A secondary-school robotics team needs a wheeled FIRST competition robot for this season's ball game. It must gather foam balls from the floor, carry them, shoot them at hoops, and push down the edge of a tipping bridge. Matches are played indoors on carpet, last just over two minutes, and include hard ramming by robots of the same size.

One robot is built each season. The team has six weeks of student evenings before it must be in the drivers' hands. A local metalworking shop lends its machines and one welder, but nobody will pay for tooling that serves a single robot.

The competition fixes the control units and the 12 V battery, 181 × 76 × 167 mm. The battery must come out quickly between matches. The frame must be isolated from both battery poles, and one red button must cut all power.

| Need | Target or limit |
|---|---|
| Size without bumpers, as a match starts | 965 × 711 mm |
| Height, to fit under the van's shelf | 750 mm |
| Reach outside the frame in play | 356 mm |
| Mass without battery and bumpers | 54.4 kg |
| Bumpers | 51 to 254 mm above the floor; at least 203.2 mm along each side of every corner |
| Balls | 203 mm, 0.32 kg; carry three |
| Shot | top hoop, 2.49 m up, from 4.5 m |
| Bridge | 71 N downward, from 300 to 100 mm above the floor |
| Speed on the flat | 3 m/s |
| Push against another robot | 350 N for 5 s |
| Parts and material, without the control units | 3,500 US dollars |

**Design reasoning**

## What a match does to the robot

I plan for 60 kg ready to play and a free speed of 3.4 m/s. When one such robot rams another that stands still, the foam must take ½ × 30 kg × 3.43² = 176 J. Over 60 mm of crush, shared by the two robots' bumpers, that averages 2.9 kN, perhaps on one bumper mount. On 60 kg this is 5 g, and I ask every bracket to stand 10 g. A full-speed hit on a wall, or on a robot that comes head-on as fast, puts ½ × 60 kg × 3.43² = 353 J into 30 mm of my own foam: 11.8 kN, or 20 g. That is twice what I ask, so the mounts and rails must be sized for it; until then the drivers must avoid it.

## Four choices that set the layout

| Question | Chosen | Rejected | Why |
|---|---|---|---|
| Wheels | six, the middle pair 3.2 mm lower | four at the corners | see below |
| Shot | rearward, continuing the climb | forward, over the intake | a forward shot turns the ball through 83° instead of 13° |
| Frame | welded box tube, mostly 25.4 mm square | bolted slotted profile | about 0.41 against 0.75 kg/m, or 2.7 kg over 8 m of light tube |
| Drive | one ratio, stock gears | two-speed gearboxes | the parts budget |

Four wheels would stand 814 mm apart lengthwise on a 641 mm track. With equal grip in all directions, turning on the spot must overcome a scrub moment of grip × 407 mm, while the drive can offer only grip × 321 mm. The robot could turn only by spinning its wheels. With a low middle pair it rests on a 407 mm base, and the scrub arm falls to 203 mm.

The rearward shot means that the driver collects facing one way and shoots facing the other.

## Gearing for the push

Each side has two CIM motors and an open gearbox, 14:48 and 20:48, or 8.2:1. The output shaft carries the middle wheel directly, and two number 25 chains drive the end axles. On 101.6 mm wheels, 645 rpm gives 3.43 m/s.

At 40 A per motor each side gives 10 N·m, so the robot pushes with 2 × 10 / 0.0508 = 394 N. Gearing for 4 m/s would leave 338 N, short of the target.

The wheels are overhung outside the rails, each axle on two flanged bearings. The end axles' bearings sit in blocks that slide in slots to tension the chains, and eccentric cams back them up.

## Carrying three balls under 750 mm

The intake opening is 280 mm wide between its posts. Behind it, two plates 216 mm apart leave 6.5 mm on each side of the ball. The treads of the intake roller reach 13 mm below the top of a ball on the floor.

Six urethane cords then roll the balls up two rods at 42°. Four of the cords press on each ball. At the top a driven feeder roller holds the first ball until the flywheels are up to speed. The third ball then waits with its underside about 30 mm above the carpet. The highest point of the robot is the side panels, at 650 mm.

## Energy for the hoop

The ball is squeezed by 38 mm between flywheels of 76.2 mm below and 50.8 mm above. At 3,200 rpm their rims run at 12.8 and 8.5 m/s. The mean is 10.6 m/s, which leaves room for slip at the intended 9 m/s, and the difference gives backspin.

A ball leaves with ½ × 0.32 × 9² = 13 J. The urethane wheels alone store only about 14 J. I therefore add a 0.76 kg steel disc to each shaft, which stores about 39 J. Slip takes energy as well, so the speed lost per shot is to be tested.

Launched at 55°, the ball would drop into the hoop from 5.9 m without air. I estimate that drag brings this back to 4.5 to 4.7 m.

## Reaching the bridge

An arm of 337 mm stands upright inside the frame and swings forward through the intake gap. Its furthest reach past the frame is 273 mm. Two free wheels at its tip roll along the bridge as it goes down.

## Torque at each axis

| Axis | Needed | Available |
|---|---|---|
| Drive, each side | 350 N × 0.0508 / 2 = 8.9 N·m | 10 at 40 A per motor; 35 stalled |
| Conveyor, 16:1 | 0.07 N·m to lift three balls, before foam losses | 1.4 rated; 6.3 stalled |
| Feeder, 9:1 | 0.03 N·m to lift one ball, before foam losses | 0.8 rated; 3.5 stalled |
| Each shooter shaft, 2:1 belt | a share of the ball's 13 J plus slip, mostly from the discs | 0.32 rated; 1.48 stalled |
| Arm, 71:1 and 10:42 chain | 71 N × 0.337 m = 23.9 N·m | 27 for a few seconds; 90 stalled |

At stall the arm's chain carries 22.5 N·m / 15.4 mm = 1,460 N, within its 2,100 N working load. If one end axle takes all of a side's push, its drive chain pulls 8.9 N·m / 18.3 mm = 490 N. Number 25 chain has a working load of about 620 N and breaks at about 3.5 kN; stalled motors on one jammed wheel would pull 1.9 kN.

## Materials and processes for one robot

With one robot to build and no tooling, everything starts as stock section, bar or sheet.

| Pieces | Material | Process | What it asks of the shape |
|---|---|---|---|
| Frame tubes | 6061-T6 | sawn, drilled, welded, powder-coated | square ends; vents where welds would shut a tube |
| Gearbox plates, brackets, bearing blocks | 6061-T6 | milled | flat outlines; seats and spigot holes in one set-up |
| Ball-path plates | 6061-T6 | routed | one thickness, 6.35 mm |
| Wheels | 6061-T6 | turned, broached, milled | hex bore; rubber strip between two lips |
| Drive and shooter shafts | C45 steel | turned from hex bar | clips instead of shoulders |
| Roller shafts | 7075-T6 | turned from hex bar | the same, lighter |
| Belly pan, deck, battery tray | 5052-H32 | laser-cut, the last two folded | one sheet each |
| Side panels, electronics plate | polycarbonate | routed | flat |
| Bumpers | plywood, foam, nylon | routed, sawn, stretched | boards hung on angle brackets |

Motors, gears, drive sprockets, pulleys, belts, chains, bearings and flywheels are bought. The shafts' flats are finished to 12.64 mm, so bought parts with 12.75 mm bores slide on.

## Power and wiring

Heavy leads run from the battery through a plug and a 120 A main breaker, whose red button faces out over the rear bumper. Nine motors have nine speed controllers. These sit with the distribution board and the main controller on a plastic plate, low in the rear. The controller's case is on the minus pole, so the pan has a clearance hole under each of its screws. The wires to the five motors of the ball path and arm are tied along the side bumper rails, clear of the chains.

## Building it, and getting back in

1. Weld and coat the frame.
2. Assemble the ball path on the bench between its two plates, and lower it in.
3. Bring each gearbox up from below, then fit axles, wheels and chains.
4. Screw on the pan with its electronics.
5. Fit battery, cables, panels, deck and bumpers.

The battery lifts out upward after its plug is pulled and two straps are undone. Wing nuts release the bumpers. With the pan off, a gearbox comes out downward once its shaft is stripped of wheel, bracket and chains.

## Check against the brief

| Target | Verdict |
|---|---|
| 965 × 711 mm | met: 942 × 693 over screw heads |
| Height 750 mm | met: 650 |
| Reach 356 mm | met: 273, with the arm level |
| 54.4 kg | to be tested: 48 to 51 kg estimated, before guards, stronger bumper rails and an arm latch |
| Bumper height | met: cloth from 82 to 211 mm, wing nuts to 230 |
| 203.2 mm at corners | not shown: 203.5 drawn at the intake, but the brackets' holes let the bumper slide 1 mm. It needs a locating stop, or a longer board and the arm moved inward; measure it at fitting |
| Three balls | met by geometry; foam drag to be tested |
| Top hoop from 4.5 m | to be tested |
| 71 N, 300 to 100 mm | met: 13% torque in hand; the tyre reaches 85 mm where the limit switch trips. The lowered arm passes the end of the front bumper with only 2 mm, half of which that slide can take, to be checked at fitting |
| 3 m/s | met: about 170 N of drive remains at that speed |
| 350 N for 5 s | to be tested: the motors can, but draw about 140 A through the 120 A breaker, whose trip curve must allow it, and the treads need a grip of 350 / 589 = 0.6 |
| Battery change, isolated frame, red button | met by the layout; isolation to be measured |
| 3,500 dollars | not costed; stock tube, stock gears and a single ratio serve it, but the parts list must be priced before ordering |
| Hard ramming | missed if one side mount takes 10 g: 5.9 kN bends the bumper rail to over 200 MPa at its weld, where 6061-T6 yields near 110. The rail needs more posts or a deeper section |
| Two-minute match | to be tested: 120 A for 135 s would take 4.5 Ah, but the battery gives its full 18 Ah only when discharged over many hours, so the current of a practice match must be measured |
| Six weeks | not shown: the shop and welding hours have to be planned |

These weak spots stay open:

- The shot depends on friction between urethane and foam, for which I have only an estimate. A trial must settle the squeeze before the side plates are cut.
- Welding softens the tube near each joint, so the side bumpers' mounts stay nearly 100 mm from the welds. Those of the short front bumpers have only 27 mm, so their rails must be worked out at the softened strength.
- The output gears dip through the pan, 19 mm above the carpet.
- Chains and belts run open, so the robot is handled only with the breaker off. That is not enough, because students will also test it under power, and the shooter's discs run on after the breaker opens. This need is missed. Before I release the robot for running, fixed guards must cover the chains, belts, gears and discs wherever a hand can reach them, also from below, within the 3.4 kg left under the mass limit, which stronger bumper rails and an arm latch must share. The model doesn't have these guards yet. Their shapes have to be worked out around the arm's swing, the motors' wires, the battery's way out and the 19 mm under the output gears. The upper disc is the hardest: a round ball that runs along the near plate passes it with about 1 mm, so the disc may have to shrink or move before a guard fits between them. The rollers and flywheels must stay open to the balls, so nobody may reach in until the breaker is off and they have stopped.
- No axis has a mechanical brake. The arm is held by its gearing and its shorted motor. With the breaker open that short may be lost, so the arm needs a latch for handling unless its gearing proves enough.

design.py (build123d, millimetres) builds the pieces and their assembly, and ends with product, the parts list, where each made piece names the folder of its shop programs. Its other words: bodies: what moves as one, the first standing still; joins: how the copies of a body hold; joints: a tree, each at 0 in the pose drawn; stops: copies that meet at the end of a range; couples: gears, screws, belts and cables; followers: pushed along until they touch; rolls: how it runs on the floor; cables: drawn only; order: each copy with the way it comes from, and how far; show: about six seconds of the product at work; along: threaded on before the wire is fixed; yearly: how many are made in a year; spec: the ratings, loads, sizes and flows of such a product; drives: what moves each axis; tools: tool points with their payload. Part 1 of 4:

FILE: design.py
"""Six chain-driven wheels carry a welded frame. Cords draw foam balls in at -x and roll them up two rails
to a feeder, flywheels above and below shoot them out over the rear hoop with backspin, and an arm tips the bridge."""

from collections import namedtuple
from functools import cache
from math import acos, atan2, cos, degrees, hypot, pi, radians, sin, sqrt, tan

from build123d import *


Tube = namedtuple("Tube", "length holes wide high wall", defaults=((), 25.4, 25.4, 1.6))
Drilled = namedtuple("Drilled", "x face d tapped", defaults=(False,))
Round = namedtuple("Round", "steps bore tap", defaults=(0, 0))  # steps: (diameter, length) upward from z = 0
Shaft = namedtuple("Shaft", "length grooves tip", defaults=(0,))
Chain = namedtuple("Chain", "pitch roller gap link_t link_h tooth_w tooth_h seat")
Angle = namedtuple("Angle", "length foot back foot_holes back_holes")  # holes: (along, from the corner, diameter, countersink)
ORIGIN = Vector(0, 0)
SIDES = (-1, 1)  # near, far


def polar(start, length, angle):
    return Vector(start) + Vector(length * cos(radians(angle)), length * sin(radians(angle)))


# ---- Stock, fits and standard faces
TUBE, DEEP, HEAVY_WALL = 25.4, 50.8, 3.2
PLATE = 6.35
LEAD_IN = 0.5
EDGE_BREAK = 0.3  # on cut edges that a hand meets; small pieces are tumbled instead
VENT = 3.2  # lets the air out of a tube that is welded shut
CLEAR = {3: 3.4, 4: 4.5, 5: 5.5, 6: 6.6}
RIVET_HOLE, TAPPING_PILOT, WOOD_PILOT, CLINCH_HOLE = 4.1, 3.3, 2.8, 5.4
HEX, HEX_BORE = 12.7, 12.75  # 1/2 in hex shaft
HEX_FIT = HEX - 0.06  # the shafts' flats are ground or milled to this, so that bought gears, pulleys and bearings slide on
HEX_CORNERS = HEX / cos(radians(30))
BEARING_D, BEARING_FLANGE_D, FLANGE, RING_D = 28.58, 31.1, 1.6, 19.5  # FR8ZZ with a hex bore
SEAT = 28.57  # J7: a light press that leaves the balls their play; the flange and the stack on the shaft keep each bearing in
CLIP_D, CLIP_GROOVE_D, CLIP, GROOVE = 20, 10, 1.2, 1.25  # DIN 6799 10
SHAFT_END = 3
END_PLAY = 0.3  # in every stack between clips or bearings
SLEEVE_HOLE = 8.2
TUBE_SLEEVE = Round(((8, TUBE - HEAVY_WALL),), CLEAR[5])  # lets a bolt clamp a tube's far wall without crushing it
DOWEL_HOLE, DOWEL_L, SPIGOT_PLAY = 8, 3, 0.03  # reamed for the spigots that line one plate up with the next
SPIGOT = (DOWEL_HOLE - SPIGOT_PLAY, DOWEL_L)
BOSS_D = 19  # bears on a bearing's inner ring alone
BALL_D = 203
PATH_IN, PATH_OUT = 108, 108 + PLATE  # faces of the two plates that flank the ball

# ---- Frame
FRAME_L, FRAME_W = 940, 686
END_X, SIDE_Y = (FRAME_L - TUBE) / 2, (FRAME_W - TUBE) / 2
RAIL_Y, RAIL_Z = 280, 54
RAIL_IN, RAIL_OUT = RAIL_Y - TUBE / 2, RAIL_Y + TUBE / 2
RAIL_BOTTOM, RAIL_TOP = RAIL_Z - DEEP / 2, RAIL_Z + DEEP / 2
CROSS_X = 160
CROSS_Z, CROSS_TOP = RAIL_TOP + TUBE / 2, RAIL_TOP + TUBE
GAP = 140  # half the intake's opening, which leaves room for 8 in of bumper beside each corner
GAP_Y, GAP_OUT = GAP + TUBE / 2, GAP + TUBE
POST_FOOT, BUMPER_TOP, UPPER_TOP, HOOP_TOP = 110, 210, 293, 490
BUMPER_Z, UPPER_Z, HOOP_Z = (top - TUBE / 2 for top in (BUMPER_TOP, UPPER_TOP, HOOP_TOP))
INSIDE_X, INSIDE_Y = END_X - TUBE / 2, SIDE_Y - TUBE / 2
INNER_RAIL_X = -(INSIDE_X + CROSS_X + TUBE / 2) / 2
FRONT_RAIL_Y = (GAP_OUT + INSIDE_Y) / 2
UPPER_FRONT_Y = (GAP + INSIDE_Y) / 2
PAN, PAN_FRONT, PAN_Y = 1.5, -175, 224  # it ends short of the chains, which hang free
PAN_HOLE, PAN_REAR_SCREWS = 7, (-190, 0, 190)  # the holes take up 1 mm of the welded frame's error
HANGER_Y, PAN_HANGER = 180, Round(((12.7, DEEP),), tap=5)  # under the cross tubes
HANGERS = [(sx * CROSS_X, sy * HANGER_Y) for sx in SIDES for sy in SIDES]
PAN_CELL, PAN_RIB = 110, 16  # diamond pockets
PAN_POCKETS = [Vector(column * PAN_CELL / 2 - 60, row * PAN_CELL / 2) for column in range(9) for row in range(-2, 3) if (column + row) % 2 == 0]

# ---- Bumpers
BOARD_T, BOARD_H, NOODLE_D, NOODLE_BORE, CLOTH = 19, 127, 63.5, 20, 0.5
PAD_DEPTH = BOARD_T + NOODLE_D
FLAP = 40  # cloth folded behind the board
CORNER_SWEEP = 43  # the cloth lies smooth, without wrinkles
CREASE_R, CREASE_DEPTH = 10, 3  # it is drawn in between the two foam tubes
ANGLE_WALL = 3.2
STAND_OFF = ANGLE_WALL + CLOTH
BOARD_Z = BUMPER_TOP - BOARD_H / 2
SIDE_BOARD_L, REAR_BOARD_L = FRAME_L + 5, FRAME_W + 5
FRONT_BOARD_L = REAR_BOARD_L / 2 - GAP + CLOTH  # reaches 203.5 from the frame's corner; the game asks 8 in
FRONT_BOARD_Y = (REAR_BOARD_L - FRONT_BOARD_L) / 2
SIDE_BRACKETS, REAR_BRACKETS, FRONT_BRACKETS = (-345, 50, 345), (-200, 200), (-48, 48)
BRACKET_SCREWS, BRACKET_DROP = (-11, 11), 21
STUD_D, STUD_L, STUD_HEAD, STUD_RIBS_D = 6, 18, (9.4, 1.3), 6.08  # the head bears under the rail's top wall and the ribs stop it turning
BUMPER_BRACKET = Angle(38, 31.75, 31.75, ((0, ANGLE_WALL + TUBE / 2, STUD_D + 2, 0),), tuple((x, BRACKET_DROP, 4.2, 8.2) for x in BRACKET_SCREWS))
STAPLE_STEP, STAPLE_ROW, STAPLE_END = 50, 30, 20
WEDGE_ANGLE, WEDGE_RADIUS = 40, 45  # mitred foam in the corners
TAPE_W, TAPE_T, TAPE_OUT, SIDE_TAPE_L, FRONT_TAPE_L = 19, 1.5, 22, 420, 170

# ---- Side panels and deck
PANEL_T, PANEL_TOP, PANEL_REAR, PANEL_TUBE = 3, 650, 70, 19.05
PANEL_FRONT, PANEL_Y = -FRAME_L / 2, SIDE_Y + PANEL_TUBE / 2
PANEL_L, PANEL_X = PANEL_REAR - PANEL_FRONT, (PANEL_REAR + PANEL_FRONT) / 2
NOTCH_Z, NOTCH_H, NOTCH_DEPTH = 520, 50, 88
SILL_TOP, STUB_TOP = UPPER_TOP + PANEL_TUBE, NOTCH_Z - NOTCH_H / 2
PANEL_SCREWS, PANEL_HOLE = (-230, 0, 230), 5.5  # the pilots are drilled after welding; the holes leave the sheet room to grow
DECK_T, DECK_TOP, DECK_REAR, DECK_SLOPE, DECK_FALL, DECK_LIP = 2, 355, 380, 50, 70, 24
DECK_FRONT = PANEL_REAR + 2
DECK_SCREWS, DECK_SCREW_Z = (110, 340), DECK_TOP - 14
SHOOTER_OPENING = (144, 140)  # its rear edge and half its width
CAMERA_OPENING, OPENING_CORNER = (335, -175, 35), 10  # its front edge and two sides

# ---- Wheels and chains
WHEEL_D, RIM_BORE, WHEEL_W, WHEEL_BOSS = 101.6, 86, 25.4, 7.35
TREAD_T, TREAD_W, TREAD_SEAM, LIP_D, LIP_W = 3, 21, 1, 98.6, 2  # the tread is wrapped round between two lips
RIM_D = WHEEL_D - 2 * TREAD_T
SEAM_AT, TREAD_RIVETS, RIVET_SINK = 30, (10, 120, 240, 350), 1.4  # degrees from the seam; the heads are drawn down into the rubber
SPOKES, SPOKE_W, WHEEL_HUB_D, SPOKE_FILLET = 6, 5, 26, 4.5
AXLE_X, CENTRE_Z = 406.9, WHEEL_D / 2  # 64 links and 0.5; the end axles lie 3.2 higher
HUB_Y = RAIL_OUT + PLATE + FLANGE
WHEEL_OUT = HUB_Y + WHEEL_BOSS + WHEEL_W
BLOCK_L, BLOCK_H, TENSION = 66, 50, 6  # the blocks slide to tension the chains
CAM_D = 30  # an eccentric, turned by a pin, pushes each block out and backs it against the chain
CAM = Round(((CAM_D, PLATE),))
CAM_X, CAM_THROW = AXLE_X - (BLOCK_L + CAM_D) / 2, TENSION / 2
CAM_HOLES = ((CAM_THROW, CLEAR[5]), (-9, 4))  # for its bolt and the pin: (from the centre, diameter)
BLOCK_BOLTS = [Vector(sx * 24, sz * 17) for sx in SIDES for sz in SIDES]  # beside the rail's top and bottom walls, which take their squeeze
SHAFT_HOLE = 21
ANSI_25 = Chain(6.35, 3.3, 3.2, 0.8, (5.7, 4.9), 2.8, 2, 1.75)
ANSI_35 = Chain(9.525, 5.08, 4.8, 1.25, (9, 7.8), 4.3, 3, 2.65)
SPROCKET_L, SPROCKET_HUB_D = 12.7, 18
DRIVE_TEETH = 18
SPROCKET_Y = tuple(RAIL_IN - PLATE - FLANGE - k * SPROCKET_L for k in (1, 2))
AXLE_IN = SPROCKET_Y[1] - GROOVE - SHAFT_END
SHIM = (21, 15, 1)  # DIN 988; each axle takes the thickness, 0.3 to 1.7, that leaves it its end play
WHEEL_CLIP = WHEEL_OUT + SHIM[2] + END_PLAY
AXLE_OUT = WHEEL_CLIP + GROOVE + SHAFT_END
END_AXLE = Shaft(AXLE_OUT - AXLE_IN, (SHAFT_END, WHEEL_CLIP - AXLE_IN))
SPACER_BORE = 15
AXLE_SPACER = Round(((BOSS_D, SPROCKET_L),), SPACER_BORE)
LONG_SPACER = Round(((BOSS_D, TUBE + PLATE + FLANGE),), SPACER_BORE)
WHEEL_BLANK = Round(((BOSS_D, WHEEL_BOSS), (LIP_D, WHEEL_W)), HEX)

# ---- Drive gearboxes, 14:48 x 20:48 = 8.2:1 in stock gears of 20 DP
MODULE, PRESSURE_ANGLE, BACKLASH, MESH_EXTRA = 25.4 / 20, 20, 0.06, 0.08
MOTOR_PINION, LAY_GEAR, LAY_PINION, OUTPUT_GEAR = 14, 48, 20, 48
GEAR_FACE, GEAR_BOSS, PINION_FACE = 9.5, 1.3, 10
GEAR_L = GEAR_FACE + GEAR_BOSS
BOX_GAP = 2 * (FLANGE + GEAR_L) + GROOVE + END_PLAY
BOX_OUT = SPROCKET_Y[1] - PLATE
BOX_IN = BOX_OUT - PLATE - BOX_GAP
MOTOR_FACE_Y = BOX_IN - PLATE
GEAR_CLIP_Y = BOX_IN + FLANGE + GEAR_L
GEAR_OUT = GEAR_CLIP_Y + GROOVE + GEAR_L
SHORT_SPACER = Round(((BOSS_D, SPROCKET_Y[1] - GEAR_OUT),), SPACER_BORE)
BEARING_SPACER_PLAY = 0.8
BEARING_SPACER = Round(((BOSS_D, GEAR_L - BEARING_SPACER_PLAY),), SPACER_BORE)  # keeps the output shaft's inner bearing in its seat, clear of the lay gear
OUTPUT = Vector(0, CENTRE_Z)
LAY = polar(OUTPUT, MODULE * (LAY_PINION + OUTPUT_GEAR) / 2 + MESH_EXTRA, 90)
MOTOR_ANGLES = (30, 150)
MOTORS = [polar(LAY, MODULE * (MOTOR_PINION + LAY_GEAR) / 2 + MESH_EXTRA, a) for a in MOTOR_ANGLES]
CIM_D, CIM_L, CIM_PILOT, CIM_BOLTS, CIM_SHAFT, CIM_SHAFT_L, CIM_KEY = 63.5, 110, 19, 50.8, 8, 35.6, 2  # CIM motor face
CIM_THREAD, CIM_SCREW_L = 4.83, 12.7  # 10-32 UNF x 1/2
MOTOR_SCREWS = [polar(m, s * CIM_BOLTS / 2, a + 90) for m, a in zip(MOTORS, MOTOR_ANGLES) for s in SIDES]
PINION_BORE, KEYWAY_TO, PINION_HUB_D, PINION_HUB_L = 8.02, 5, 14.5, 7
SET_SCREW_L, KEY_ACCESS, CIM_SHAFT_HOLE = 3, 10, 10
BOX_LOW, BOX_HIGH = [Vector(s * 45, RAIL_Z) for s in SIDES], [Vector(s * 62, 148) for s in SIDES]
BOX_OUTLINE, BOX_CORNER = ((26, 30), (54, 44), (72, 100), (72, 158)), 10
BOX_WINDOW = (Vector(0, 132), 64, 26)
BOX_SPACER = Round((SPIGOT, (12.7, BOX_GAP), SPIGOT), CLEAR[5])
UPPER_STANDOFF = Round((SPIGOT, (12.7, RAIL_OUT - BOX_OUT), SPIGOT), tap=5)  # lines the bracket's bearing up with the gearbox, and stays it against nodding
BRACKET_OUTLINE, BRACKET_WINDOW = ((58, RAIL_BOTTOM), (58, 85), (72, 135), (72, 158)), (Vector(0, 114), 84, 48)
FLANGE_SEAT = BEARING_FLANGE_D + 0.3  # the flange is shut in between bracket and rail
STANDOFF_HOLE = 12.9
BOX_STANDOFF = Round(((12.7, RAIL_OUT - HEAVY_WALL - BOX_OUT),), tap=5)  # passes the rail's inner wall and bears on the outer
ENCODER_D, ENCODER_H, ENCODER_EARS, ENCODER_SHAFT, ENCODER_TIP = 36, 15, 46, 6.35, 11
LAYSHAFT = Shaft(BOX_OUT - MOTOR_FACE_Y - 1, (GEAR_CLIP_Y - MOTOR_FACE_Y - 0.5,))
OUTPUT_IN = MOTOR_FACE_Y + 0.5 - ENCODER_TIP
OUTPUT_SHAFT = Shaft(AXLE_OUT - OUTPUT_IN, (GEAR_CLIP_Y - OUTPUT_IN, WHEEL_CLIP - OUTPUT_IN), ENCODER_TIP)

# ---- Ball path, in side view (x, z)
SLOPE, CONVEYOR_L, INTAKE_CENTRES, INTAKE_RISE = 42, 310, 130, 75
INTAKE = Vector(-435, 215)
CONVEYOR = polar(INTAKE, INTAKE_CENTRES, INTAKE_RISE)
BALL_AT = Vector(INTAKE.X, BALL_D / 2)
HEAD = polar(INTAKE, CONVEYOR_L, SLOPE)
TRACK = 206  # from the rollers' axes to the ball's underside; four cords press a ball in mid-span
FEEDER_L, LAUNCH = 375, 55
FEEDER = polar(INTAKE, FEEDER_L, SLOPE)  # takes the ball before the cords let go, and turns it to the launch angle
HELD = polar(FEEDER, TRACK - BALL_D / 2, LAUNCH - 90)  # where the first ball waits; the third is then 30 off the floor
LOWER_FLYWHEEL_D, UPPER_FLYWHEEL_D, FLYWHEEL_W, SQUEEZE, RUN_UP = 76.2, 50.8, 25.4, 19, 85  # each wheel sinks in by the squeeze
NIP = polar(HELD, RUN_UP, LAUNCH)
# Both shafts run at 3,200 rpm, so the larger wheels below give backspin; the ball leaves at 9 m/s and drops into the top hoop from 4.5 m.
SHOOTERS = {name: polar(NIP, (BALL_D + d) / 2 - SQUEEZE, LAUNCH + turn) for name, d, turn in (("lower shooter", LOWER_FLYWHEEL_D, -90), ("upper shooter", UPPER_FLYWHEEL_D, 90))}
ROLLER_D, ROLLER_WALL, PLUG_SEAT, PLUG_SEAT_L, PLUG_FLANGE = 38.1, 3.2, 32, 22, 2  # wall and plugs
ROLLER_CLIP = PATH_IN - FLANGE - END_PLAY
ROLLER_END = ROLLER_CLIP - GROOVE - END_PLAY / 2
ROLLER_L = 2 * (ROLLER_END - PLUG_FLANGE)
CORD_D, CORDS, CORD_STEP, CORD_GROOVE_D, CORD_GROOVE_DEPTH = 4.8, 6, 32, 5, 1.5
CORD_Y = [(k - (CORDS - 1) / 2) * CORD_STEP for k in range(CORDS)]
CORD_R = ROLLER_D / 2 - CORD_GROOVE_DEPTH + CORD_D / 2
ROLLER_TREAD_D, ROLLER_TREAD_W = 50.8, 24
INTAKE_TREADS, FEEDER_TREADS = [k * CORD_STEP for k in range(-2, 3)], [k * CORD_STEP for k in SIDES + (0,)]
ROLLER_PLUG = Round(((PLUG_SEAT + 0.08, PLUG_SEAT_L - 2), (ROLLER_D - 2, PLUG_FLANGE)), HEX)
ROLLER_SHAFT = Shaft(2 * PATH_OUT, (PATH_OUT - ROLLER_CLIP, PATH_OUT + ROLLER_CLIP - GROOVE))
STUB_SHAFT = Shaft(36, (PATH_OUT - ROLLER_CLIP,))
TIP_FAR = PATH_OUT - 0.5 + ENCODER_TIP  # the end of a shaft that carries an encoder
FEEDER_SHAFT = Shaft(STUB_SHAFT.length + TIP_FAR - PATH_OUT, (TIP_FAR - ROLLER_CLIP,), ENCODER_TIP)
BALL_RAIL_D, BALL_RAIL_Y, RAIL_BEND, RAIL_TOE, RAIL_TOE_L, RAIL_TAIL_L = 12.7, 40, 50, 28, 36, 70
RAIL_OFFSET = TRACK - BALL_D / 2 + sqrt((BALL_D / 2 + BALL_RAIL_D / 2) ** 2 - BALL_RAIL_Y**2)
RAIL_KNEES = [(RAIL_OFFSET - RAIL_BEND) * tan(radians(bend) / 2) for bend in (SLOPE - RAIL_TOE, LAUNCH - SLOPE)]
RAIL_L = FEEDER_L + sum(RAIL_KNEES)
RAIL_FOOT = polar(polar(INTAKE, RAIL_OFFSET, SLOPE - 90), -RAIL_KNEES[0], SLOPE)  # where the straight begins
BAR, BAR_TAP_DEPTH, RAIL_BAR_AT = 16, 14, (40, 230, 395)
RAIL_BARS = [polar(polar(RAIL_FOOT, along, SLOPE), (BALL_RAIL_D + BAR) / 2, SLOPE - 90) for along in RAIL_BAR_AT]
TIE_BARS = [Vector(-186, 515), Vector(165, 320)]
# The front corner is cut back, so that the roller has a ball before an edge can meet it; the deck rests on the rear ledge
SIDE_PLATE_OUTLINE = ((-135, 562), (-206, 526), (-236, 444), (-432, 362), (-462, 240), (-460, 194), (-410, 176), (-370, 110), (-290, 50), (-220, 50), (-185, CROSS_TOP), (-135, CROSS_TOP),
                      (-85, 170), (85, 170), (135, CROSS_TOP), (185, CROSS_TOP), (200, 200), (200, DECK_TOP - DECK_T), (130, DECK_TOP - DECK_T), (112, 425))
NEAR_ROOF, FAR_ROOF = ((15, 535), (-85, 562)), ((18, 490), (-60, 500), (-88, 562))  # the near plate also carries the upper wheels' motor
SIDE_PLATE_CORNER = 12
SIDE_PLATE_WINDOWS = [(100, ((70, 245),)), (90, ((-55, 410),)), (70, ((-235, 305), (-45, 262))), (56, ((-195, 175), (-315, 125)))]
FOOT_BOLT_Z, FOOT_BOLT_IN = (16, 30), 19
PLATE_FOOT = Angle(TUBE, 38.1, 38.1, ((0, FOOT_BOLT_IN, CLEAR[5], 0),), tuple((0, z, CLEAR[5], 0) for z in FOOT_BOLT_Z))
GEARBOX_W, GEARBOX_L, GEARBOX_PILOT, GEARBOX_BOLTS = 44.5, 52, 19, 50.8
RS550_D, RS550_L = 38.5, 57
RS775_D, RS775_L, RS775_PILOT, RS775_BOLTS, RS775_SHAFT, RS775_SHAFT_L = 42, 66, 17.5, 29, 5, 20  # RS-775 motor face
RS775_TAIL = 5  # its shaft stands out of the rear bearing, past the terminals, and takes the anvil when the pulley is pressed on

# ---- Belt drives on 5 mm belts of 70 teeth: 18:36 to each shooter shaft, 18:18 to the intake roller
BELT_PITCH, BELT_W, BELT_T, BELT_LINE, BELT_CENTRES = 5, 9, 1.7, 0.57, 106.5
MOTOR_PULLEY_TEETH, SHOOTER_PULLEY_TEETH, ROLLER_PULLEY_TEETH, PULLEY_W = 18, 36, 18, 14
BELT_ANGLES = {"lower shooter": -135, "upper shooter": -25}
SHOOTER_MOTORS = {name: polar(centre, BELT_CENTRES, BELT_ANGLES[name]) for name, centre in SHOOTERS.items()}
PULLEY_Y = PATH_OUT + 0.5 + GROOVE
PULLEY_OUT = PULLEY_Y + PULLEY_W
MOUNT_T, MOUNT_L, MOUNT_W, MOUNT_BOLTS, MOUNT_SLOT, MOUNT_Y = 3, 80, 40, 62, 8, PULLEY_OUT + 3.5
MOUNT_SPACER = Round(((10, MOUNT_Y - PATH_OUT),), CLEAR[5])
MOUNT_POSTS = {name: [polar(motor, s * MOUNT_BOLTS / 2, BELT_ANGLES[name] + 90) for s in SIDES] for name, motor in SHOOTER_MOTORS.items()}
DISC = Round(((BOSS_D, 2), (84, 18)), HEX)
FAR_SLEEVE = Round(((BOSS_D, ROLLER_END - FLYWHEEL_W),), SPACER_BORE)
NEAR_SLEEVE = Round(((BOSS_D, ROLLER_END - FLYWHEEL_W - sum(length for _, length in DISC.steps)),), SPACER_BORE)
BELTED_CLIPS = (ROLLER_CLIP, GROOVE - ROLLER_CLIP, GROOVE - PULLEY_Y, -PULLEY_OUT - END_PLAY)
SHOOTER_SHAFT, INTAKE_SHAFT = (Shaft(far - BELTED_CLIPS[-1] + GROOVE + SHAFT_END, tuple(far - y for y in BELTED_CLIPS), tip) for far, tip in ((TIP_FAR, ENCODER_TIP), (PATH_OUT, 0)))

# ---- Bridge arm
PIVOT = Vector(-369, 262)
ARM_L, ARM_TAIL, ARM_NOSE, ARM_T, ARM_Y, ARM_RANGE = 337, 29, 20, 19.05, 118, (-10, 120)
ARM_MIDDLE, ARM_OUT = ARM_Y + ARM_T / 2, ARM_Y + ARM_T
ARM_WINDOWS, ARM_WINDOW_D = range(130, 300, 50), 25
ARM_SLEEVE = Round(((8, ARM_T - HEAVY_WALL),), CLEAR[5])
ARM_AXLE_D, ARM_HUB_D, ARM_FLANGE_D, ARM_FLANGE_T, ARM_BOLTS = 16, 26, 60, 10, (36, 28)
ARM_SPAN = GAP_OUT - PATH_OUT
BUSH_D, BUSH_L, BUSH_FLANGE, BUSH_PLAY = 20, 14, 2, 0.15
HUB_START = PATH_OUT + BUSH_PLAY + BUSH_FLANGE
ARM_SPROCKET_Y = ARM_OUT + ARM_FLANGE_T
ARM_HUB = Round(((ARM_HUB_D - 0.05, ARM_OUT - HUB_START), (ARM_FLANGE_D, ARM_FLANGE_T), (ARM_HUB_D - 0.05, GAP_OUT - BUSH_PLAY - BUSH_FLANGE - ARM_SPROCKET_Y)), BUSH_D)
ARM_BUSH = Round(((BUSH_D + 0.04, BUSH_L), (25, BUSH_FLANGE)), ARM_AXLE_D)
AXLE_HOLE, AXLE_SPIGOT_L = 12, 5.5  # a close fit in both plates
AXLE_SPIGOT = (AXLE_HOLE - SPIGOT_PLAY, AXLE_SPIGOT_L)
ARM_AXLE = Round((AXLE_SPIGOT, (ARM_AXLE_D - 0.1, ARM_SPAN), AXLE_SPIGOT), tap=6)
ARM_TEETH, ARM_PINION_TEETH, ARM_CENTRES, ARM_CHAIN_ANGLE, PINION_PHASE = 42, 10, 154.3, -45, 27  # at stall the chain bears 1460 N of its working 2100
ARM_MOTOR = polar(PIVOT, ARM_CENTRES, ARM_CHAIN_ANGLE)
ARM_MOTOR_D, ARM_MOTOR_L, ARM_MOTOR_PILOT, ARM_MOTOR_BOLTS, ARM_ENCODER = 45, 112, 25, 35, (19, 12)
IDLER_D, IDLER_L, IDLER_SLOT = 24, 22, 14  # slides toward the run that is slack when the arm pushes
IDLER = Round(((IDLER_D, IDLER_L),), CLEAR[5])
STOP_PIN, STOP_D = Round(((12.7, ARM_SPAN),), tap=6), 22
STOPS = [polar(polar(PIVOT, along, 90 + a), (DEEP + STOP_D) / 2, 90 + a + s * 90) for a, along, s in zip(ARM_RANGE, (95, 76), SIDES)]
SWITCH_L, SWITCH_W, SWITCH_T, SWITCH_HOLES = 49.2, 24.2, 17.5, ((-12.7, 3), (12.7, 3))  # Z-15 basic switch
SWITCH_BUTTON, BUTTON_D, SWITCH_NECK = 22, 7.2, (12, 15.5)
SWITCH_AT, SWITCH_PRESS, SWITCH_TRAVEL = 38, 4, 5.9  # it trips after 0.4, which is 5.4 degrees before the stop; the rest is left for the rubber to give
SWITCHES = [(polar(polar(PIVOT, SWITCH_AT, 90 + a), (DEEP + SWITCH_W) / 2 + SWITCH_BUTTON - SWITCH_PRESS, 90 + a + s * 90), 90 + a - s * 90) for a, s in zip(ARM_RANGE, SIDES)]
ARM_PLATE_OUTLINE = ((-434, 182), (-350, RAIL_TOP + 1), (-212, RAIL_TOP + 1), (-212, 200), (-303, 366), (-332, 364), (-392, 278), (-434, 208))
ARM_PLATE_WINDOWS = [(80, [Vector(-338, 178)]), (44, [Vector(-318, 284)])]
ARM_PLATE_BOLTS = (-335, -280, -225)
TIP_D, TIP_HUB_D, TIP_W, TIP_AXLE_D, TIP_PLAY = 73, 56, 20, 12, 0.3
TIP_AXLE_FIT = TIP_AXLE_D + 0.03
TIP_HUB = Round(((20, 1), (1.03 * TIP_HUB_D, TIP_W)), TIP_AXLE_D + 0.1)
TIP_OUT = ARM_T / 2 + 2 * TIP_PLAY + TIP_W + 1
TIP_AXLE = Shaft(2 * (TIP_OUT + GROOVE + SHAFT_END), (SHAFT_END, SHAFT_END + GROOVE + 2 * TIP_OUT))

# ---- Electrics
BATTERY_SIZE, BATTERY_X, BATTERY_POSTS = (181, 76, 155), -275, (75, 24, 12)
TRAY_T, TRAY_H, TRAY_PLAY, MAT_T = 3, 45, 0.5, 3
TRAY_BOLT_X, TRAY_BOLT_Y = 62, 26  # two bolts through each of two rails
TRAY_BOLTS = [(sx * TRAY_BOLT_X, sy * TRAY_BOLT_Y) for sx in SIDES for sy in SIDES]
BATTERY_Y, OUTER_RAIL_X = -GAP_Y - TRAY_BOLT_Y, INNER_RAIL_X - TUBE / 2
TRAY_L, TRAY_W = (size + 2 * TRAY_PLAY for size in BATTERY_SIZE[:2])
BATTERY_Z = CROSS_TOP + TRAY_T + MAT_T
STRAP_W, STRAP_T, STRAP_X = 25, 1.5, 32
SHELF_X, SHELF_Y, SHELF_TOP = (76, 440), PAN_Y - 2, RAIL_BOTTOM + PLATE
SHELF_BOLTS = [(x, s * 210) for x in (90, 165) for s in SIDES] + [(430, s * 118) for s in SIDES]
Unit = namedtuple("Unit", "size ears screw", defaults=(3,))
EAR = 4
CONTROLLER = Unit((70, 48, 42), ((-30, 0), (30, 0)))
DISTRIBUTION = Unit((228, 102, 32), tuple((sx * 108, sy * 45) for sx in SIDES for sy in SIDES))
CRIO = Unit((180, 88, 88), tuple((sx * 96, sy * 30) for sx in SIDES for sy in SIDES))
BREAKOUT = Unit((140, 66, 22), ((-64, 0), (64, 0)))
CONVERTER = Unit((50, 44, 20), ((-31, 0), (31, 0)))
RADIO = Unit((146, 113, 32), ((-79, 0), (79, 0)))
BREAKER = Unit((74, 48, 34), ((-28.5, 14.5), (28.5, -14.5)), 5)
BREAKER_Y, BREAKER_UP = -110, 30  # its button faces out over the rear bumper, away from all that turns
BREAKER_BRACKET = Angle(90, 50.8, 50.8, (), tuple((-x, BREAKER_UP + y, CLEAR[5], 0) for x, y in BREAKER.ears))
GAUGE = {"main": 8, "branch": 3.6, "light": 2, "signal": 2.6, "network": 4.5, "ribbon": 1.2}  # 6, 12 and 18 AWG wire, three- and four-core lead
LEAD_SPAN, LEAD_Z = 18, 200
CABLE_CLAMP = Unit((48, 12, 14), ((-20, 0), (20, 0)))
WIRE_CLAMP, WIRE_CLAMP_AT, WIRE_SPAN, WIRE_UP = Unit((30, 10, 10), ((-10, 0), (10, 0)), 4), Vector(-100, 360), 4.4, 6
TIE_W, TIE_T, TIE_ROOM, TIES = 4.8, 1.2, (14.6, 17.5), {-1: (-280, -100, 120), 1: (-100, 120, 280)}
PLUG = Unit((48, 36, 16), ((-9, 0), (9, 0)))
BEAM = Unit((32, 20, 12), ((-12.5, 6), (12.5, 6)))
CONTROLLER_X = [206 + 52 * k for k in range(5)]
MECHANISM_ROW, DRIVE_ROW = -180, 58
DISTRIBUTION_AT, CRIO_AT, BREAKOUT_AT, CONVERTER_AT = (310, -60), (325, 172), (111, 20), (111, -130)
PLUG_AT, RADIO_AT, SENSOR_BOARD_AT = Vector(-190, 370), Vector(-42, 378), Vector(-140, 260)
CABLE_CLAMPS = (PLUG_AT + (38, 0), Vector(-55, LEAD_Z), Vector(130, LEAD_Z))
BEAMS = [polar(polar(INTAKE, TRACK - BALL_D / 2, SLOPE - 90), 70, SLOPE), polar(HELD, 95, LAUNCH - 20)]  # the second sees the front of the ball that the feeder holds
BEAM_HOLE = 9
PCB_PLUGS = {"breakout": (-17, -9), "feeder beam": (-21, 9), "entry beam": (21, -10), "down switch": (22, 0), "stowed switch": (22, 10)}
PCB_SIZE, PCB_HOLES, PCB_SPACER = (70, 50, 1.6), tuple((sx * 30.5, sy * 20.5) for sx in SIDES for sy in SIDES), Round(((6, 5),), CLEAR[3])

# ---- Camera and signal lamp
BRACKET_T = 2
CAMERA_SIZE, CAMERA_AT = (34, 55, 62), (410, -110)
CAMERA_SHELF_Z, CAMERA_SHELF_L, CAMERA_BACK_TOP, CAMERA_BRACKET_Y = 300, 62, 350, (-165, 22)
CAMERA_RIVETS, CAMERA_SCREWS = [(s * 15, z) for s in SIDES for z in (314, 342)], (-14, 14)
LAMP_D, LAMP_L, LAMP_Y, LAMP_UP, LAMP_SCREWS = 30, 78, 280, 30, (-9, 9)
LAMP_BRACKET = Angle(38, 25.4, 50.8, tuple((x, TUBE / 2, RIVET_HOLE, 0) for x in (-11, 11)), tuple((x, LAMP_UP, CLEAR[3], 0) for x in LAMP_SCREWS))

# ---- Cut list
VENTED = (Drilled(0, "-Z", VENT),)


def sleeved(places, clamped, other):
    """A bolt hole in the wall that is clamped, and a sleeve's hole in the other."""
    return tuple(hole for x in places for hole in (Drilled(x, clamped, CLEAR[5]), Drilled(x, other, SLEEVE_HOLE)))


def studs(places):
    """A seat in the top wall for each clinch stud, and a hole under it for its head and the punch."""
    return tuple(hole for x in places for hole in (Drilled(x, "+Z", STUD_D), Drilled(x, "-Z", 10)))


REAR_MEMBER = Tube(2 * RAIL_IN, tuple(Drilled(y, "-Z", 5, tapped=True) for y in PAN_REAR_SCREWS), high=DEEP, wall=HEAVY_WALL)
DRIVE_RAIL = Tube(FRAME_L, high=DEEP, wall=HEAVY_WALL)
FRONT_MEMBER = Tube(RAIL_IN - GAP_OUT, VENTED, high=DEEP, wall=HEAVY_WALL)
CROSS_TUBE = Tube(FRAME_W, sleeved((s * (PATH_IN - FOOT_BOLT_IN) for s in SIDES), "+Z", "-Z") + sleeved((s * HANGER_Y for s in SIDES), "-Z", "+Z"), wall=HEAVY_WALL)
BATTERY_RAIL, OUTER_BATTERY_RAIL = (Tube(front - CROSS_X - TUBE / 2, sleeved((BATTERY_X + s * TRAY_BOLT_X - middle for s in SIDES), "+Z", "-Z"), wall=HEAVY_WALL)
                                    for front, middle in ((INSIDE_X, INNER_RAIL_X), (FRAME_L / 2, OUTER_RAIL_X)))
ARM_RAIL = BATTERY_RAIL._replace(holes=sleeved((x - INNER_RAIL_X for x in ARM_PLATE_BOLTS), "+Y", "-Y"))
GAP_POST = Tube(UPPER_TOP - TUBE - RAIL_BOTTOM)
RISER = Tube(BUMPER_TOP - TUBE - RAIL_TOP, VENTED)
LOWER_POST = Tube(BUMPER_TOP - TUBE - CROSS_TOP, VENTED, wall=HEAVY_WALL)
UPPER_POST = Tube(UPPER_TOP - TUBE - BUMPER_TOP, VENTED)
FRONT_POST, REAR_POST = Tube(UPPER_TOP - TUBE - POST_FOOT), Tube(HOOP_TOP - TUBE - POST_FOOT)
SIDE_BUMPER_RAIL = Tube(2 * INSIDE_X, studs(SIDE_BRACKETS))
REAR_BUMPER_RAIL = Tube(2 * INSIDE_Y, studs(REAR_BRACKETS))
FRONT_BUMPER_RAIL = Tube(INSIDE_Y - GAP_OUT, studs(FRONT_BOARD_Y + y - FRONT_RAIL_Y for y in FRONT_BRACKETS))
UPPER_RAIL = Tube(FRAME_L - TUBE)
UPPER_FRONT_RAIL = Tube(INSIDE_Y - GAP)
LAMP_RAIL = UPPER_FRONT_RAIL._replace(holes=tuple(Drilled(LAMP_Y + hole[0] - UPPER_FRONT_Y, "+Z", RIVET_HOLE) for hole in LAMP_BRACKET.foot_holes))
REAR_TIE = Tube(2 * INSIDE_Y, VENTED)
CENTRE_POST = Tube(HOOP_TOP - TUBE - UPPER_TOP, wide=DEEP)
HOOP_RAIL = Tube(FRAME_W)
PANEL_RAIL = Tube(PANEL_L, tuple(Drilled(x, "-Y", TAPPING_PILOT) for x in PANEL_SCREWS), PANEL_TUBE, PANEL_TUBE)
POST_PILOT, POST_VENT = Drilled(0, "-Y", TAPPING_PILOT), Drilled(-100, "-Y", VENT)  # the vent lies under the panel
PANEL_POST = Tube(PANEL_TOP - PANEL_TUBE - SILL_TOP, (POST_PILOT, POST_VENT), PANEL_TUBE, PANEL_TUBE, HEAVY_WALL)
PANEL_STUB = PANEL_POST._replace(length=STUB_TOP - SILL_TOP, holes=(POST_PILOT,))
PANEL_POSTS_AT = [(x, SILL_TOP + PANEL_POST.length / 2) for x in (PANEL_FRONT + NOTCH_DEPTH + PANEL_TUBE / 2 + 2, PANEL_REAR - PANEL_TUBE / 2)]
PANEL_STUB_AT = (PANEL_FRONT + PANEL_TUBE / 2, SILL_TOP + PANEL_STUB.length / 2)
PANEL_HOLES = [(PANEL_X + x, z) for z in (UPPER_TOP + PANEL_TUBE / 2, PANEL_TOP - PANEL_TUBE / 2) for x in PANEL_SCREWS] + [*PANEL_POSTS_AT, PANEL_STUB_AT]
ARM_TUBE = Tube(ARM_TAIL + ARM_L + ARM_NOSE, wide=DEEP, high=ARM_T, wall=HEAVY_WALL)


# ==== Shapes that several pieces share
FACES = {"+Y": (0, 1, 0), "-Y": (0, -1, 0), "+Z": (0, 0, 1), "-Z": (0, 0, -1)}
UP = (Align.CENTER, Align.CENTER, Align.MIN)
DOWN = (Align.CENTER, Align.CENTER, Align.MAX)


def mouth(spec, hole):
    """Where a hole enters a tube, the way out of that face, and the wall's thickness."""
    out = Vector(FACES[hole.face])
    across = spec.wide if "Y" in hole.face else spec.high
    return Vector(hole.x, 0, 0) + out * across / 2, out, spec.wall


def tube(spec):
    """A length of box section along X, about its middle."""
    with BuildPart() as part:
        with BuildSketch(Plane.YZ):
            Rectangle(spec.wide, spec.high)
            Rectangle(spec.wide - 2 * spec.wall, spec.high - 2 * spec.wall, mode=Mode.SUBTRACT)
        extrude(amount=spec.length / 2, both=True)
        for hole in spec.holes:
            at, out, depth = mouth(spec, hole)
            with Locations(Plane(at, z_dir=out)):
                Hole(hole.d / 2, depth + 1)
    return part.part


def ring(outside, bore, length):
    """A length of round tube along Z, about its middle."""
    with BuildPart() as part:
        with BuildSketch():
            Circle(outside / 2)
            Circle(bore / 2, mode=Mode.SUBTRACT)
        extrude(amount=length / 2, both=True)
    return part.part


def angle(spec):
    """A length of angle along X, with its foot along +Y and its back along +Z."""
    with BuildPart() as part:
        with BuildSketch(Plane.YZ):
            Rectangle(spec.foot, ANGLE_WALL, align=Align.MIN)
            Rectangle(ANGLE_WALL, spec.back, align=Align.MIN)
        extrude(amount=spec.length / 2, both=True)
        for x, y, d, _ in spec.foot_holes:
            with Locations((x, y, ANGLE_WALL)):
                Hole(d / 2)
        for x, z, d, sink in spec.back_holes:
            with Locations(Plane((x, ANGLE_WALL, z), z_dir=(0, 1, 0))):
                CounterSinkHole(d / 2, sink / 2, counter_sink_angle=90) if sink else Hole(d / 2)
    return part.part


def tap_depth(thread):
    return 3 * thread


def contour(spec):
    """The outside of a turned piece as (radius, z), with a lead-in at each end."""
    points, z = [], 0
    for d, length in spec.steps:
        points += [(d / 2, z), (d / 2, z + length)]
        z += length
    (first, _), (last, _) = points[0], points[-1]
    return [(first - LEAD_IN, 0), (first, LEAD_IN), *points[1:-1], (last, z - LEAD_IN), (last - LEAD_IN, z)]


def turned(spec):
    """A stepped round along Z from 0, bored through or tapped at both ends."""
    outside = contour(spec)
    length = outside[-1][1]
    with BuildPart() as part:
        with BuildSketch(Plane.XZ):
            Polygon((0, 0), *outside, (0, length), align=None)
        revolve(axis=Axis.Z)
        with Locations(Plane.XY.offset(length), Plane.YX):
            if spec.bore:
                CounterSinkHole(spec.bore / 2, spec.bore / 2 + 0.3, counter_sink_angle=90)
            if spec.tap:
                Hole(spec.tap / 2, tap_depth(spec.tap))
    return part.part


def hexagon(flats):
    with BuildSketch() as sketch:
        RegularPolygon(flats / 2, 6, major_radius=False)
    return sketch.sketch


def broached(blank):
    with BuildPart() as part:
        add(blank)
        extrude(hexagon(HEX_BORE), amount=100, both=True, mode=Mode.SUBTRACT)
    return part.part


def shaft(spec, round_d=0, flats=HEX_FIT):
    """Hex or round bar along Z from 0, with clip grooves, lead-ins and a round tip for an encoder."""
    small, large = (round_d / 2 - LEAD_IN, round_d / 2) if round_d else (HEX / 2 - LEAD_IN, HEX_CORNERS / 2 + LEAD_IN)
    bevel, tip = large - small, ENCODER_SHAFT / 2
    nose = [(tip - LEAD_IN, 0), (tip, LEAD_IN), (tip, spec.tip)] if spec.tip else []
    with BuildPart() as part:
        with BuildSketch(Plane.XZ):
            Polygon((0, 0), *nose, (small, spec.tip), (large, spec.tip + bevel), (large, spec.length - bevel), (small, spec.length), (0, spec.length), align=None)
            with Locations([(CLIP_GROOVE_D / 2, z) for z in spec.grooves]):
                Rectangle(HEX, GROOVE, align=Align.MIN, mode=Mode.SUBTRACT)
        revolve(axis=Axis.Z)
        if not round_d:
            extrude(hexagon(flats), amount=spec.length, mode=Mode.INTERSECT)
    return part.part


def tip_diameter(teeth):
    return MODULE * (teeth + 2)


def involute_teeth(teeth):
    """A spur gear's outline, with a tooth on +X."""
    pressure, pitch = radians(PRESSURE_ANGLE), MODULE * teeth / 2
    base, tip = pitch * cos(pressure), tip_diameter(teeth) / 2
    root = tip - 2.25 * MODULE
    thickness = MODULE * pi / 2 - BACKLASH

    def half(r):
        lean = acos(min(base / r, 1))
        return degrees(thickness / 2 / pitch + tan(pressure) - pressure - tan(lean) + lean)

    low = max(base, root + 0.3 * MODULE)
    radii, step = (low, (low + tip) / 2, tip), 360 / teeth
    toe = half(low) + degrees(0.16 * MODULE / root) * (low > base)
    with BuildSketch() as sketch:
        with BuildLine():
            for a in (k * step for k in range(teeth)):
                for s in SIDES:
                    ThreePointArc(*(polar(ORIGIN, r, a + s * half(r)) for r in radii))
                    Line(polar(ORIGIN, low, a + s * half(low)), polar(ORIGIN, root, a + s * toe))
                Line(polar(ORIGIN, tip, a - half(tip)), polar(ORIGIN, tip, a + half(tip)))
                Line(polar(ORIGIN, root, a + toe), polar(ORIGIN, root, a + step - toe))
        make_face()
    return sketch.sketch


def hex_gear(teeth):
    with BuildPart() as part:
        add(broached(turned(Round(((BOSS_D, GEAR_BOSS), (tip_diameter(teeth), GEAR_FACE)), HEX))))
        extrude(involute_teeth(teeth), amount=GEAR_L, mode=Mode.INTERSECT)
    return part.part


def pitch_radius(size, teeth):
    return size.pitch / 2 / sin(pi / teeth)


def sprocket_teeth(size, teeth):
    """A sprocket's outline, with a roller seat on +X."""  # each flank is one arc about the next roller
    step, radius, flank = 360 / teeth, pitch_radius(size, teeth), size.pitch - size.seat
    rise = degrees(acos(sqrt(flank**2 - size.tooth_h**2) / flank))
    with BuildSketch() as sketch:
        with BuildLine():
            for a in (k * step for k in range(teeth)):
                here, ahead, chord = polar(ORIGIN, radius, a), polar(ORIGIN, radius, a + step), a + step / 2 + 90
                CenterArc(here, size.seat, chord, 180 - step)
                CenterArc(ahead, flank, chord + 180, rise)
                CenterArc(here, flank, chord - rise, rise)
                Line(polar(ahead, flank, chord + 180 + rise), polar(here, flank, chord - rise))
        make_face()
    return sketch.sketch


def hub_sprocket(size, teeth):
    with BuildPart() as part:
        extrude(sprocket_teeth(size, teeth), amount=size.tooth_w, dir=(0, 0, 1))
        Cylinder(SPROCKET_HUB_D / 2, SPROCKET_L, align=UP)
        extrude(hexagon(HEX_BORE), amount=SPROCKET_L, mode=Mode.SUBTRACT)
    return part.part


def leaving(wheels):
    """The angle at which a loop leaves each of its wheels, (centre, radius), listed anticlockwise."""
    return [degrees(atan2((b - a).Y, (b - a).X) - acos((ra - rb) / (b - a).length)) for (a, ra), (b, rb) in zip(wheels, wheels[1:] + wheels[:1])]


def loop(wheels):
    angles = leaving(wheels)
    with BuildLine() as line:
        for k, (centre, radius) in enumerate(wheels):
            CenterArc(centre, radius, angles[k - 1], (angles[k] - angles[k - 1]) % 360)
            Line(polar(centre, radius, angles[k]), polar(*wheels[(k + 1) % len(wheels)], angles[k]))
    return line.wire()


def chain(size, teeth, centres, phase):
    """A roller chain round two sprockets on the X axis; phase is the angle of a seat on each."""
    wheels = [(ORIGIN, pitch_radius(size, teeth[0])), (Vector(centres, 0), pitch_radius(size, teeth[1]))]
    angles, seated = leaving(wheels), []
    for k, (centre, radius) in enumerate(wheels):
        wrap = (angles[k] - angles[k - 1]) % 360
        seats = sorted((phase[k] + n * 360 / teeth[k] - angles[k - 1] + 1) % 360 - 1 for n in range(teeth[k]))
        seated.append([polar(centre, radius, angles[k - 1] + a) for a in seats if a < wrap + 1])
    pins = []
    for here, there in zip(seated, seated[::-1]):
        run = there[0] - here[-1]
        links = round(run.length / size.pitch)
        pins += here + [here[-1] + run * n / links for n in range(1, links)]
    links = list(zip(pins, pins[1:] + pins[:1]))
    with BuildPart() as part:
        with BuildSketch():
            with Locations(pins):
                Circle(size.roller / 2)
        extrude(amount=size.gap / 2 + 2 * size.link_t, both=True)
        for row in range(2):
            with BuildSketch() as plates:
                with Locations([Pos((a + b) / 2) * Rot(0, 0, degrees(atan2((b - a).Y, (b - a).X))) for a, b in links[row::2]]):
                    SlotCenterToCenter(size.pitch, size.link_h[row])
            extrude([Pos(0, 0, s * (size.gap / 2 + (row + 0.5) * size.link_t) - size.link_t / 2) * face for s in SIDES for face in plates.sketch.faces()], amount=size.link_t, dir=(0, 0, 1), clean=False)
    return part.part


def outline(points, corner):
    with BuildSketch() as sketch:
        with BuildLine():
            FilletPolyline(*points, radius=corner, close=True)
        make_face()
    return sketch.sketch


def plate(sketch, thickness, holes=(), seats=()):
    """A flat piece on z = 0. holes: (diameter, centres); seats: centres of bearing seats, led in from the top."""
    with BuildPart() as part:
        extrude(sketch, amount=thickness, dir=(0, 0, 1))
        for d, centres in holes:
            with Locations(list(centres)):
                Hole(d / 2)
        for centre in seats:
            with Locations(Vector(centre) + (0, 0, thickness)):
                CounterSinkHole(SEAT / 2, SEAT / 2 + 0.3, counter_sink_angle=90)
    return part.part


def spots(centre, points, turn=0, flipped=False):
    """A unit's screw holes on the plate that carries it."""
    return [Vector(centre) + Vector(x, -y if flipped else y).rotate(Axis.Z, turn) for x, y in points]


def either_side(centre, span, turn=0):
    return [polar(centre, s * span / 2, turn) for s in SIDES]


# ==== Frame
@cache
def make_drive_rail():
    with BuildPart() as part:
        add(tube(DRIVE_RAIL))
        with BuildSketch(Plane.XZ):
            with Locations([(s * AXLE_X, 0) for s in SIDES]):
                SlotCenterToCenter(TENSION, SHAFT_HOLE)
                with Locations(BLOCK_BOLTS):
                    SlotCenterToCenter(TENSION, CLEAR[5])
            with Locations([(s * CAM_X, CAM_THROW) for s in SIDES]):
                Circle(CLEAR[5] / 2)
        extrude(amount=TUBE, both=True, mode=Mode.SUBTRACT)
        with Locations([Plane((p.X, TUBE / 2, p.Y - RAIL_Z), z_dir=(0, 1, 0)) for p in BOX_LOW]):
            CounterBoreHole(CLEAR[5] / 2, STANDOFF_HOLE / 2, HEAVY_WALL + 1)
        with Locations(Plane((0, 0, CENTRE_Z - RAIL_Z), z_dir=(0, 1, 0))):
            Hole(SHAFT_HOLE / 2)
    return part.part


CENTRE_POST_RIVETS = [(z - UPPER_TOP - CENTRE_POST.length / 2, y, TUBE / 2) for y, z in CAMERA_RIVETS]


@cache
def make_centre_post():
    with BuildPart() as part:
        add(tube(CENTRE_POST))
        with Locations(CENTRE_POST_RIVETS):
            Hole(RIVET_HOLE / 2, CENTRE_POST.wall + 1)
    return part.part


@cache
def make_rear_member():
    return tube(REAR_MEMBER)


@cache
def make_front_member():
    return tube(FRONT_MEMBER)


@cache
def make_cross_tube():
    return tube(CROSS_TUBE)


@cache
def make_battery_rail():
    return tube(BATTERY_RAIL)


@cache
def make_outer_battery_rail():
    return tube(OUTER_BATTERY_RAIL)


@cache
def make_arm_rail():
    return tube(ARM_RAIL)


@cache
def make_gap_post():
    return tube(GAP_POST)


@cache
def make_riser():
    return tube(RISER)


@cache
def make_lower_post():
    return tube(LOWER_POST)


@cache
def make_upper_post():
    return tube(UPPER_POST)


@cache
def make_front_post():
    return tube(FRONT_POST)


@cache
def make_rear_post():
    return tube(REAR_POST)


@cache
def make_side_bumper_rail():
    return tube(SIDE_BUMPER_RAIL)


@cache
def make_rear_bumper_rail():
    return tube(REAR_BUMPER_RAIL)


@cache
def make_front_bumper_rail():
    return tube(FRONT_BUMPER_RAIL)


@cache
def make_upper_rail():
    return tube(UPPER_RAIL)


@cache
def make_upper_front_rail():
    return tube(UPPER_FRONT_RAIL)


@cache
def make_lamp_rail():
    return tube(LAMP_RAIL)


@cache
def make_rear_tie():
    return tube(REAR_TIE)


@cache
def make_hoop_rail():
    return tube(HOOP_RAIL)


@cache
def make_panel_rail():
    return tube(PANEL_RAIL)


@cache
def make_panel_post():
    return tube(PANEL_POST)


@cache
def make_panel_stub():
    return tube(PANEL_STUB)


@cache
def make_tube_sleeve():
    return turned(TUBE_SLEEVE)


@cache
def make_breaker_bracket():
    return angle(BREAKER_BRACKET)


PAN_SCREWS = HANGERS + [(END_X, y) for y in PAN_REAR_SCREWS]
PAN_RELIEFS = spots(CRIO_AT, CRIO.ears)  # the controller's case lies on the minus pole, so its screws must not touch the pan


@cache
def make_pan_hanger():
    return turned(PAN_HANGER)


@cache
def make_belly_pan():
    with BuildSketch() as sketch:
        with Locations(((PAN_FRONT + FRAME_L / 2) / 2, 0)):
            RectangleRounded(FRAME_L / 2 - PAN_FRONT, 2 * PAN_Y, 5)
        with Locations([(0, s * PAN_Y) for s in SIDES]):  # the output gears dip through
            RectangleRounded(70, 2 * (PAN_Y - BOX_IN), 5, mode=Mode.SUBTRACT)
        with Locations(PAN_POCKETS):
            RectangleRounded(PAN_CELL / sqrt(2) - PAN_RIB, PAN_CELL / sqrt(2) - PAN_RIB, 6, rotation=45, mode=Mode.SUBTRACT)
    return plate(sketch.sketch, PAN, [(PAN_HOLE, PAN_SCREWS + PAN_RELIEFS), (CLEAR[4], SHELF_BOLTS)])


# ==== Bumpers: X along the board, Y up, Z outward from the board's back
def pad(length, square_end=False, grow=0):
    """Board and foam as the cloth lies on them. Each end sweeps half round the frame's corner; one beside the intake, at -X, is square."""
    half, depth = length / 2, PAD_DEPTH
    with BuildPart() as part:
        with BuildSketch(Plane.XZ):
            with BuildLine():
                right = CenterArc((half, 0), depth, 90 - CORNER_SWEEP, CORNER_SWEEP)
                if square_end:
                    Polyline(right @ 1, (-half, depth), (-half, 0), (half, 0), right @ 0)
                else:
                    left = CenterArc((-half, 0), depth, 90, CORNER_SWEEP)
                    Line(right @ 1, left @ 0)
                    Polyline(left @ 1, (-half, 0), (half, 0), right @ 0)
            make_face()
            if grow:
                offset(amount=grow, kind=Kind.INTERSECTION)
        extrude(amount=BOARD_H / 2 + grow, both=True)
        rims = [edge for edge in part.edges() if abs(edge.center().Y) > BOARD_H / 2 - 1 and edge.center().Z > depth - 1]
        fillet(rims, NOODLE_D / 2 - 0.25 + grow)
        with Locations(Plane((0, 0, depth + CREASE_R - CREASE_DEPTH), z_dir=(1, 0, 0))):
            Cylinder(CREASE_R - grow, length + 2 * depth, mode=Mode.SUBTRACT)
    return part.part

def cover(length, square_end=False):
    with BuildPart() as part:
        add(pad(length, square_end, CLOTH))
        add(pad(length, square_end), mode=Mode.SUBTRACT)
        with BuildSketch():
            Rectangle(length - 2 * FLAP, BOARD_H - 2 * FLAP)
        extrude(amount=-2 * CLOTH, mode=Mode.SUBTRACT)
    return part.part


def board(length, brackets):
    with BuildSketch() as sketch:
        Rectangle(length, BOARD_H)
    return plate(sketch.sketch, BOARD_T, [(WOOD_PILOT, [(x + dx, BOARD_H / 2 + ANGLE_WALL - BRACKET_DROP) for x in brackets for dx in BRACKET_SCREWS])])


@cache
def make_side_cover():
    return cover(SIDE_BOARD_L)


@cache
def make_rear_cover():
    return cover(REAR_BOARD_L)


@cache
def make_front_cover():
    return cover(FRONT_BOARD_L, square_end=True)


@cache
def make_side_board():
    return board(SIDE_BOARD_L, SIDE_BRACKETS)


@cache
def make_rear_board():
    return board(REAR_BOARD_L, REAR_BRACKETS)


@cache
def make_front_board():
    return board(FRONT_BOARD_L, FRONT_BRACKETS)


@cache
def make_side_foam():
    return ring(NOODLE_D, NOODLE_BORE, SIDE_BOARD_L)


@cache
def make_rear_foam():
    return ring(NOODLE_D, NOODLE_BORE, REAR_BOARD_L)


@cache
def make_front_foam():
    return ring(NOODLE_D, NOODLE_BORE, FRONT_BOARD_L)


@cache
def make_corner_foam():
    with BuildPart() as part:
        add(ring(NOODLE_D, NOODLE_BORE, 2 * NOODLE_D))
        with BuildSketch(Plane.XZ):
            apex = (-WEDGE_RADIUS, 0)
            Polygon(apex, *(polar(apex, 2 * PAD_DEPTH, s * WEDGE_ANGLE / 2) for s in SIDES), align=None)
        extrude(amount=NOODLE_D, both=True, mode=Mode.INTERSECT)
    return part.part


def tape(length):
    with BuildSketch() as sketch:
        RectangleRounded(length, TAPE_W, 2)
    return plate(sketch.sketch, TAPE_T)


@cache
def make_side_tape():
    return tape(SIDE_TAPE_L)


@cache
def make_front_tape():
    return tape(FRONT_TAPE_L)


@cache
def make_bumper_bracket():
    return angle(BUMPER_BRACKET)


# ==== Panels, deck and brackets
@cache
def make_side_panel():
    skirt_end = DECK_REAR + (DECK_TOP - UPPER_TOP) / tan(radians(DECK_SLOPE))
    corners = ((PANEL_FRONT, UPPER_TOP), (skirt_end, UPPER_TOP), (DECK_REAR, DECK_TOP), (PANEL_REAR, DECK_TOP), (PANEL_REAR, PANEL_TOP), (PANEL_FRONT, PANEL_TOP))
    with BuildSketch() as sketch:
        add(outline(corners, 4))
        with Locations((PANEL_FRONT, NOTCH_Z)):
            SlotOverall(2 * NOTCH_DEPTH, NOTCH_H, mode=Mode.SUBTRACT)
    return plate(sketch.sketch, PANEL_T, [(PANEL_HOLE, PANEL_HOLES + [(x, DECK_SCREW_Z) for x in DECK_SCREWS]), (CLEAR[4], spots(WIRE_CLAMP_AT, WIRE_CLAMP.ears, 90))])


def bent_section(legs, thickness):
    """The section of a sheet whose middle runs through the points, bent at an inside radius of one thickness."""
    with BuildLine() as middle:
        FilletPolyline(*legs, radius=1.5 * thickness)
    with BuildSketch() as sketch:
        trace(middle.line, line_width=thickness)
    return sketch.sketch


DECK_LIP_END = DECK_REAR - 10
DECK_TAIL_Y = PANEL_Y - 3 * DECK_T


@cache
def make_deck():
    """Its top face lies on z = 0."""
    middle, lip = -DECK_T / 2, PANEL_Y - DECK_T / 2
    with BuildPart() as part:
        side_view = bent_section(((DECK_FRONT, middle), (DECK_REAR, middle), polar((DECK_REAR, middle), DECK_FALL, -DECK_SLOPE)), DECK_T)
        extrude(Plane.XZ * side_view, amount=DECK_TAIL_Y, both=True)
        end_view = bent_section(((-lip, -DECK_LIP), (-lip, middle), (lip, middle), (lip, -DECK_LIP)), DECK_T)
        extrude(Plane.YZ.offset(DECK_FRONT) * end_view, amount=DECK_LIP_END - DECK_FRONT, dir=(1, 0, 0))
        extrude(deck_openings(), amount=DECK_FALL, both=True, mode=Mode.SUBTRACT)
        with Locations([Plane((x, 0, DECK_SCREW_Z - DECK_TOP), z_dir=(0, 1, 0)) for x in DECK_SCREWS]):
            Hole(CLINCH_HOLE / 2)
    return part.part


def deck_openings():
    (rear, half), (front, near, far) = SHOOTER_OPENING, CAMERA_OPENING
    with BuildSketch() as sketch:
        RectangleRounded(2 * rear, 2 * half, OPENING_CORNER)
        with Locations((front + FRAME_L / 4, (near + far) / 2)):
            RectangleRounded(FRAME_L / 2, far - near, OPENING_CORNER)
    return sketch.sketch


@cache
def make_camera_bracket():
    """The shelf's underside lies on z = 0 and the back's outside on x = 0."""
    middle, (near, far) = BRACKET_T / 2, CAMERA_BRACKET_Y
    with BuildPart() as part:
        section = bent_section(((-CAMERA_SHELF_L, middle), (-middle, middle), (-middle, CAMERA_BACK_TOP - CAMERA_SHELF_Z)), BRACKET_T)
        extrude(Plane.XZ.offset(-near) * section, amount=far - near, dir=(0, 1, 0))
        with Locations([(CAMERA_AT[0] - INSIDE_X, CAMERA_AT[1] + y) for y in CAMERA_SCREWS]):
            Hole(CLEAR[4] / 2)
        with Locations([Plane((0, y, z - CAMERA_SHELF_Z), z_dir=(1, 0, 0)) for y, z in CAMERA_RIVETS]):
            Hole(RIVET_HOLE / 2)
    return part.part


@cache
def make_lamp_bracket():
    return angle(LAMP_BRACKET)


@cache
def make_battery_tray():
    with BuildPart() as part:
        for plane, inside, other in ((Plane.XZ, TRAY_L, TRAY_W), (Plane.YZ, TRAY_W, TRAY_L)):
            wall, floor = (inside + TRAY_T) / 2, TRAY_T / 2
            section = bent_section(((-wall, TRAY_H), (-wall, floor), (wall, floor), (wall, TRAY_H)), TRAY_T)
            extrude(plane * section, amount=other / 2 - 2 * TRAY_T, both=True)
        with Locations(TRAY_BOLTS):
            Hole(CLEAR[5] / 2)
    return part.part


@cache
def make_battery_mat():
    with BuildSketch() as sketch:
        RectangleRounded(TRAY_L - 3 * TRAY_T, TRAY_W - 3 * TRAY_T, 5)
    return plate(sketch.sketch, MAT_T, [(11, TRAY_BOLTS)])
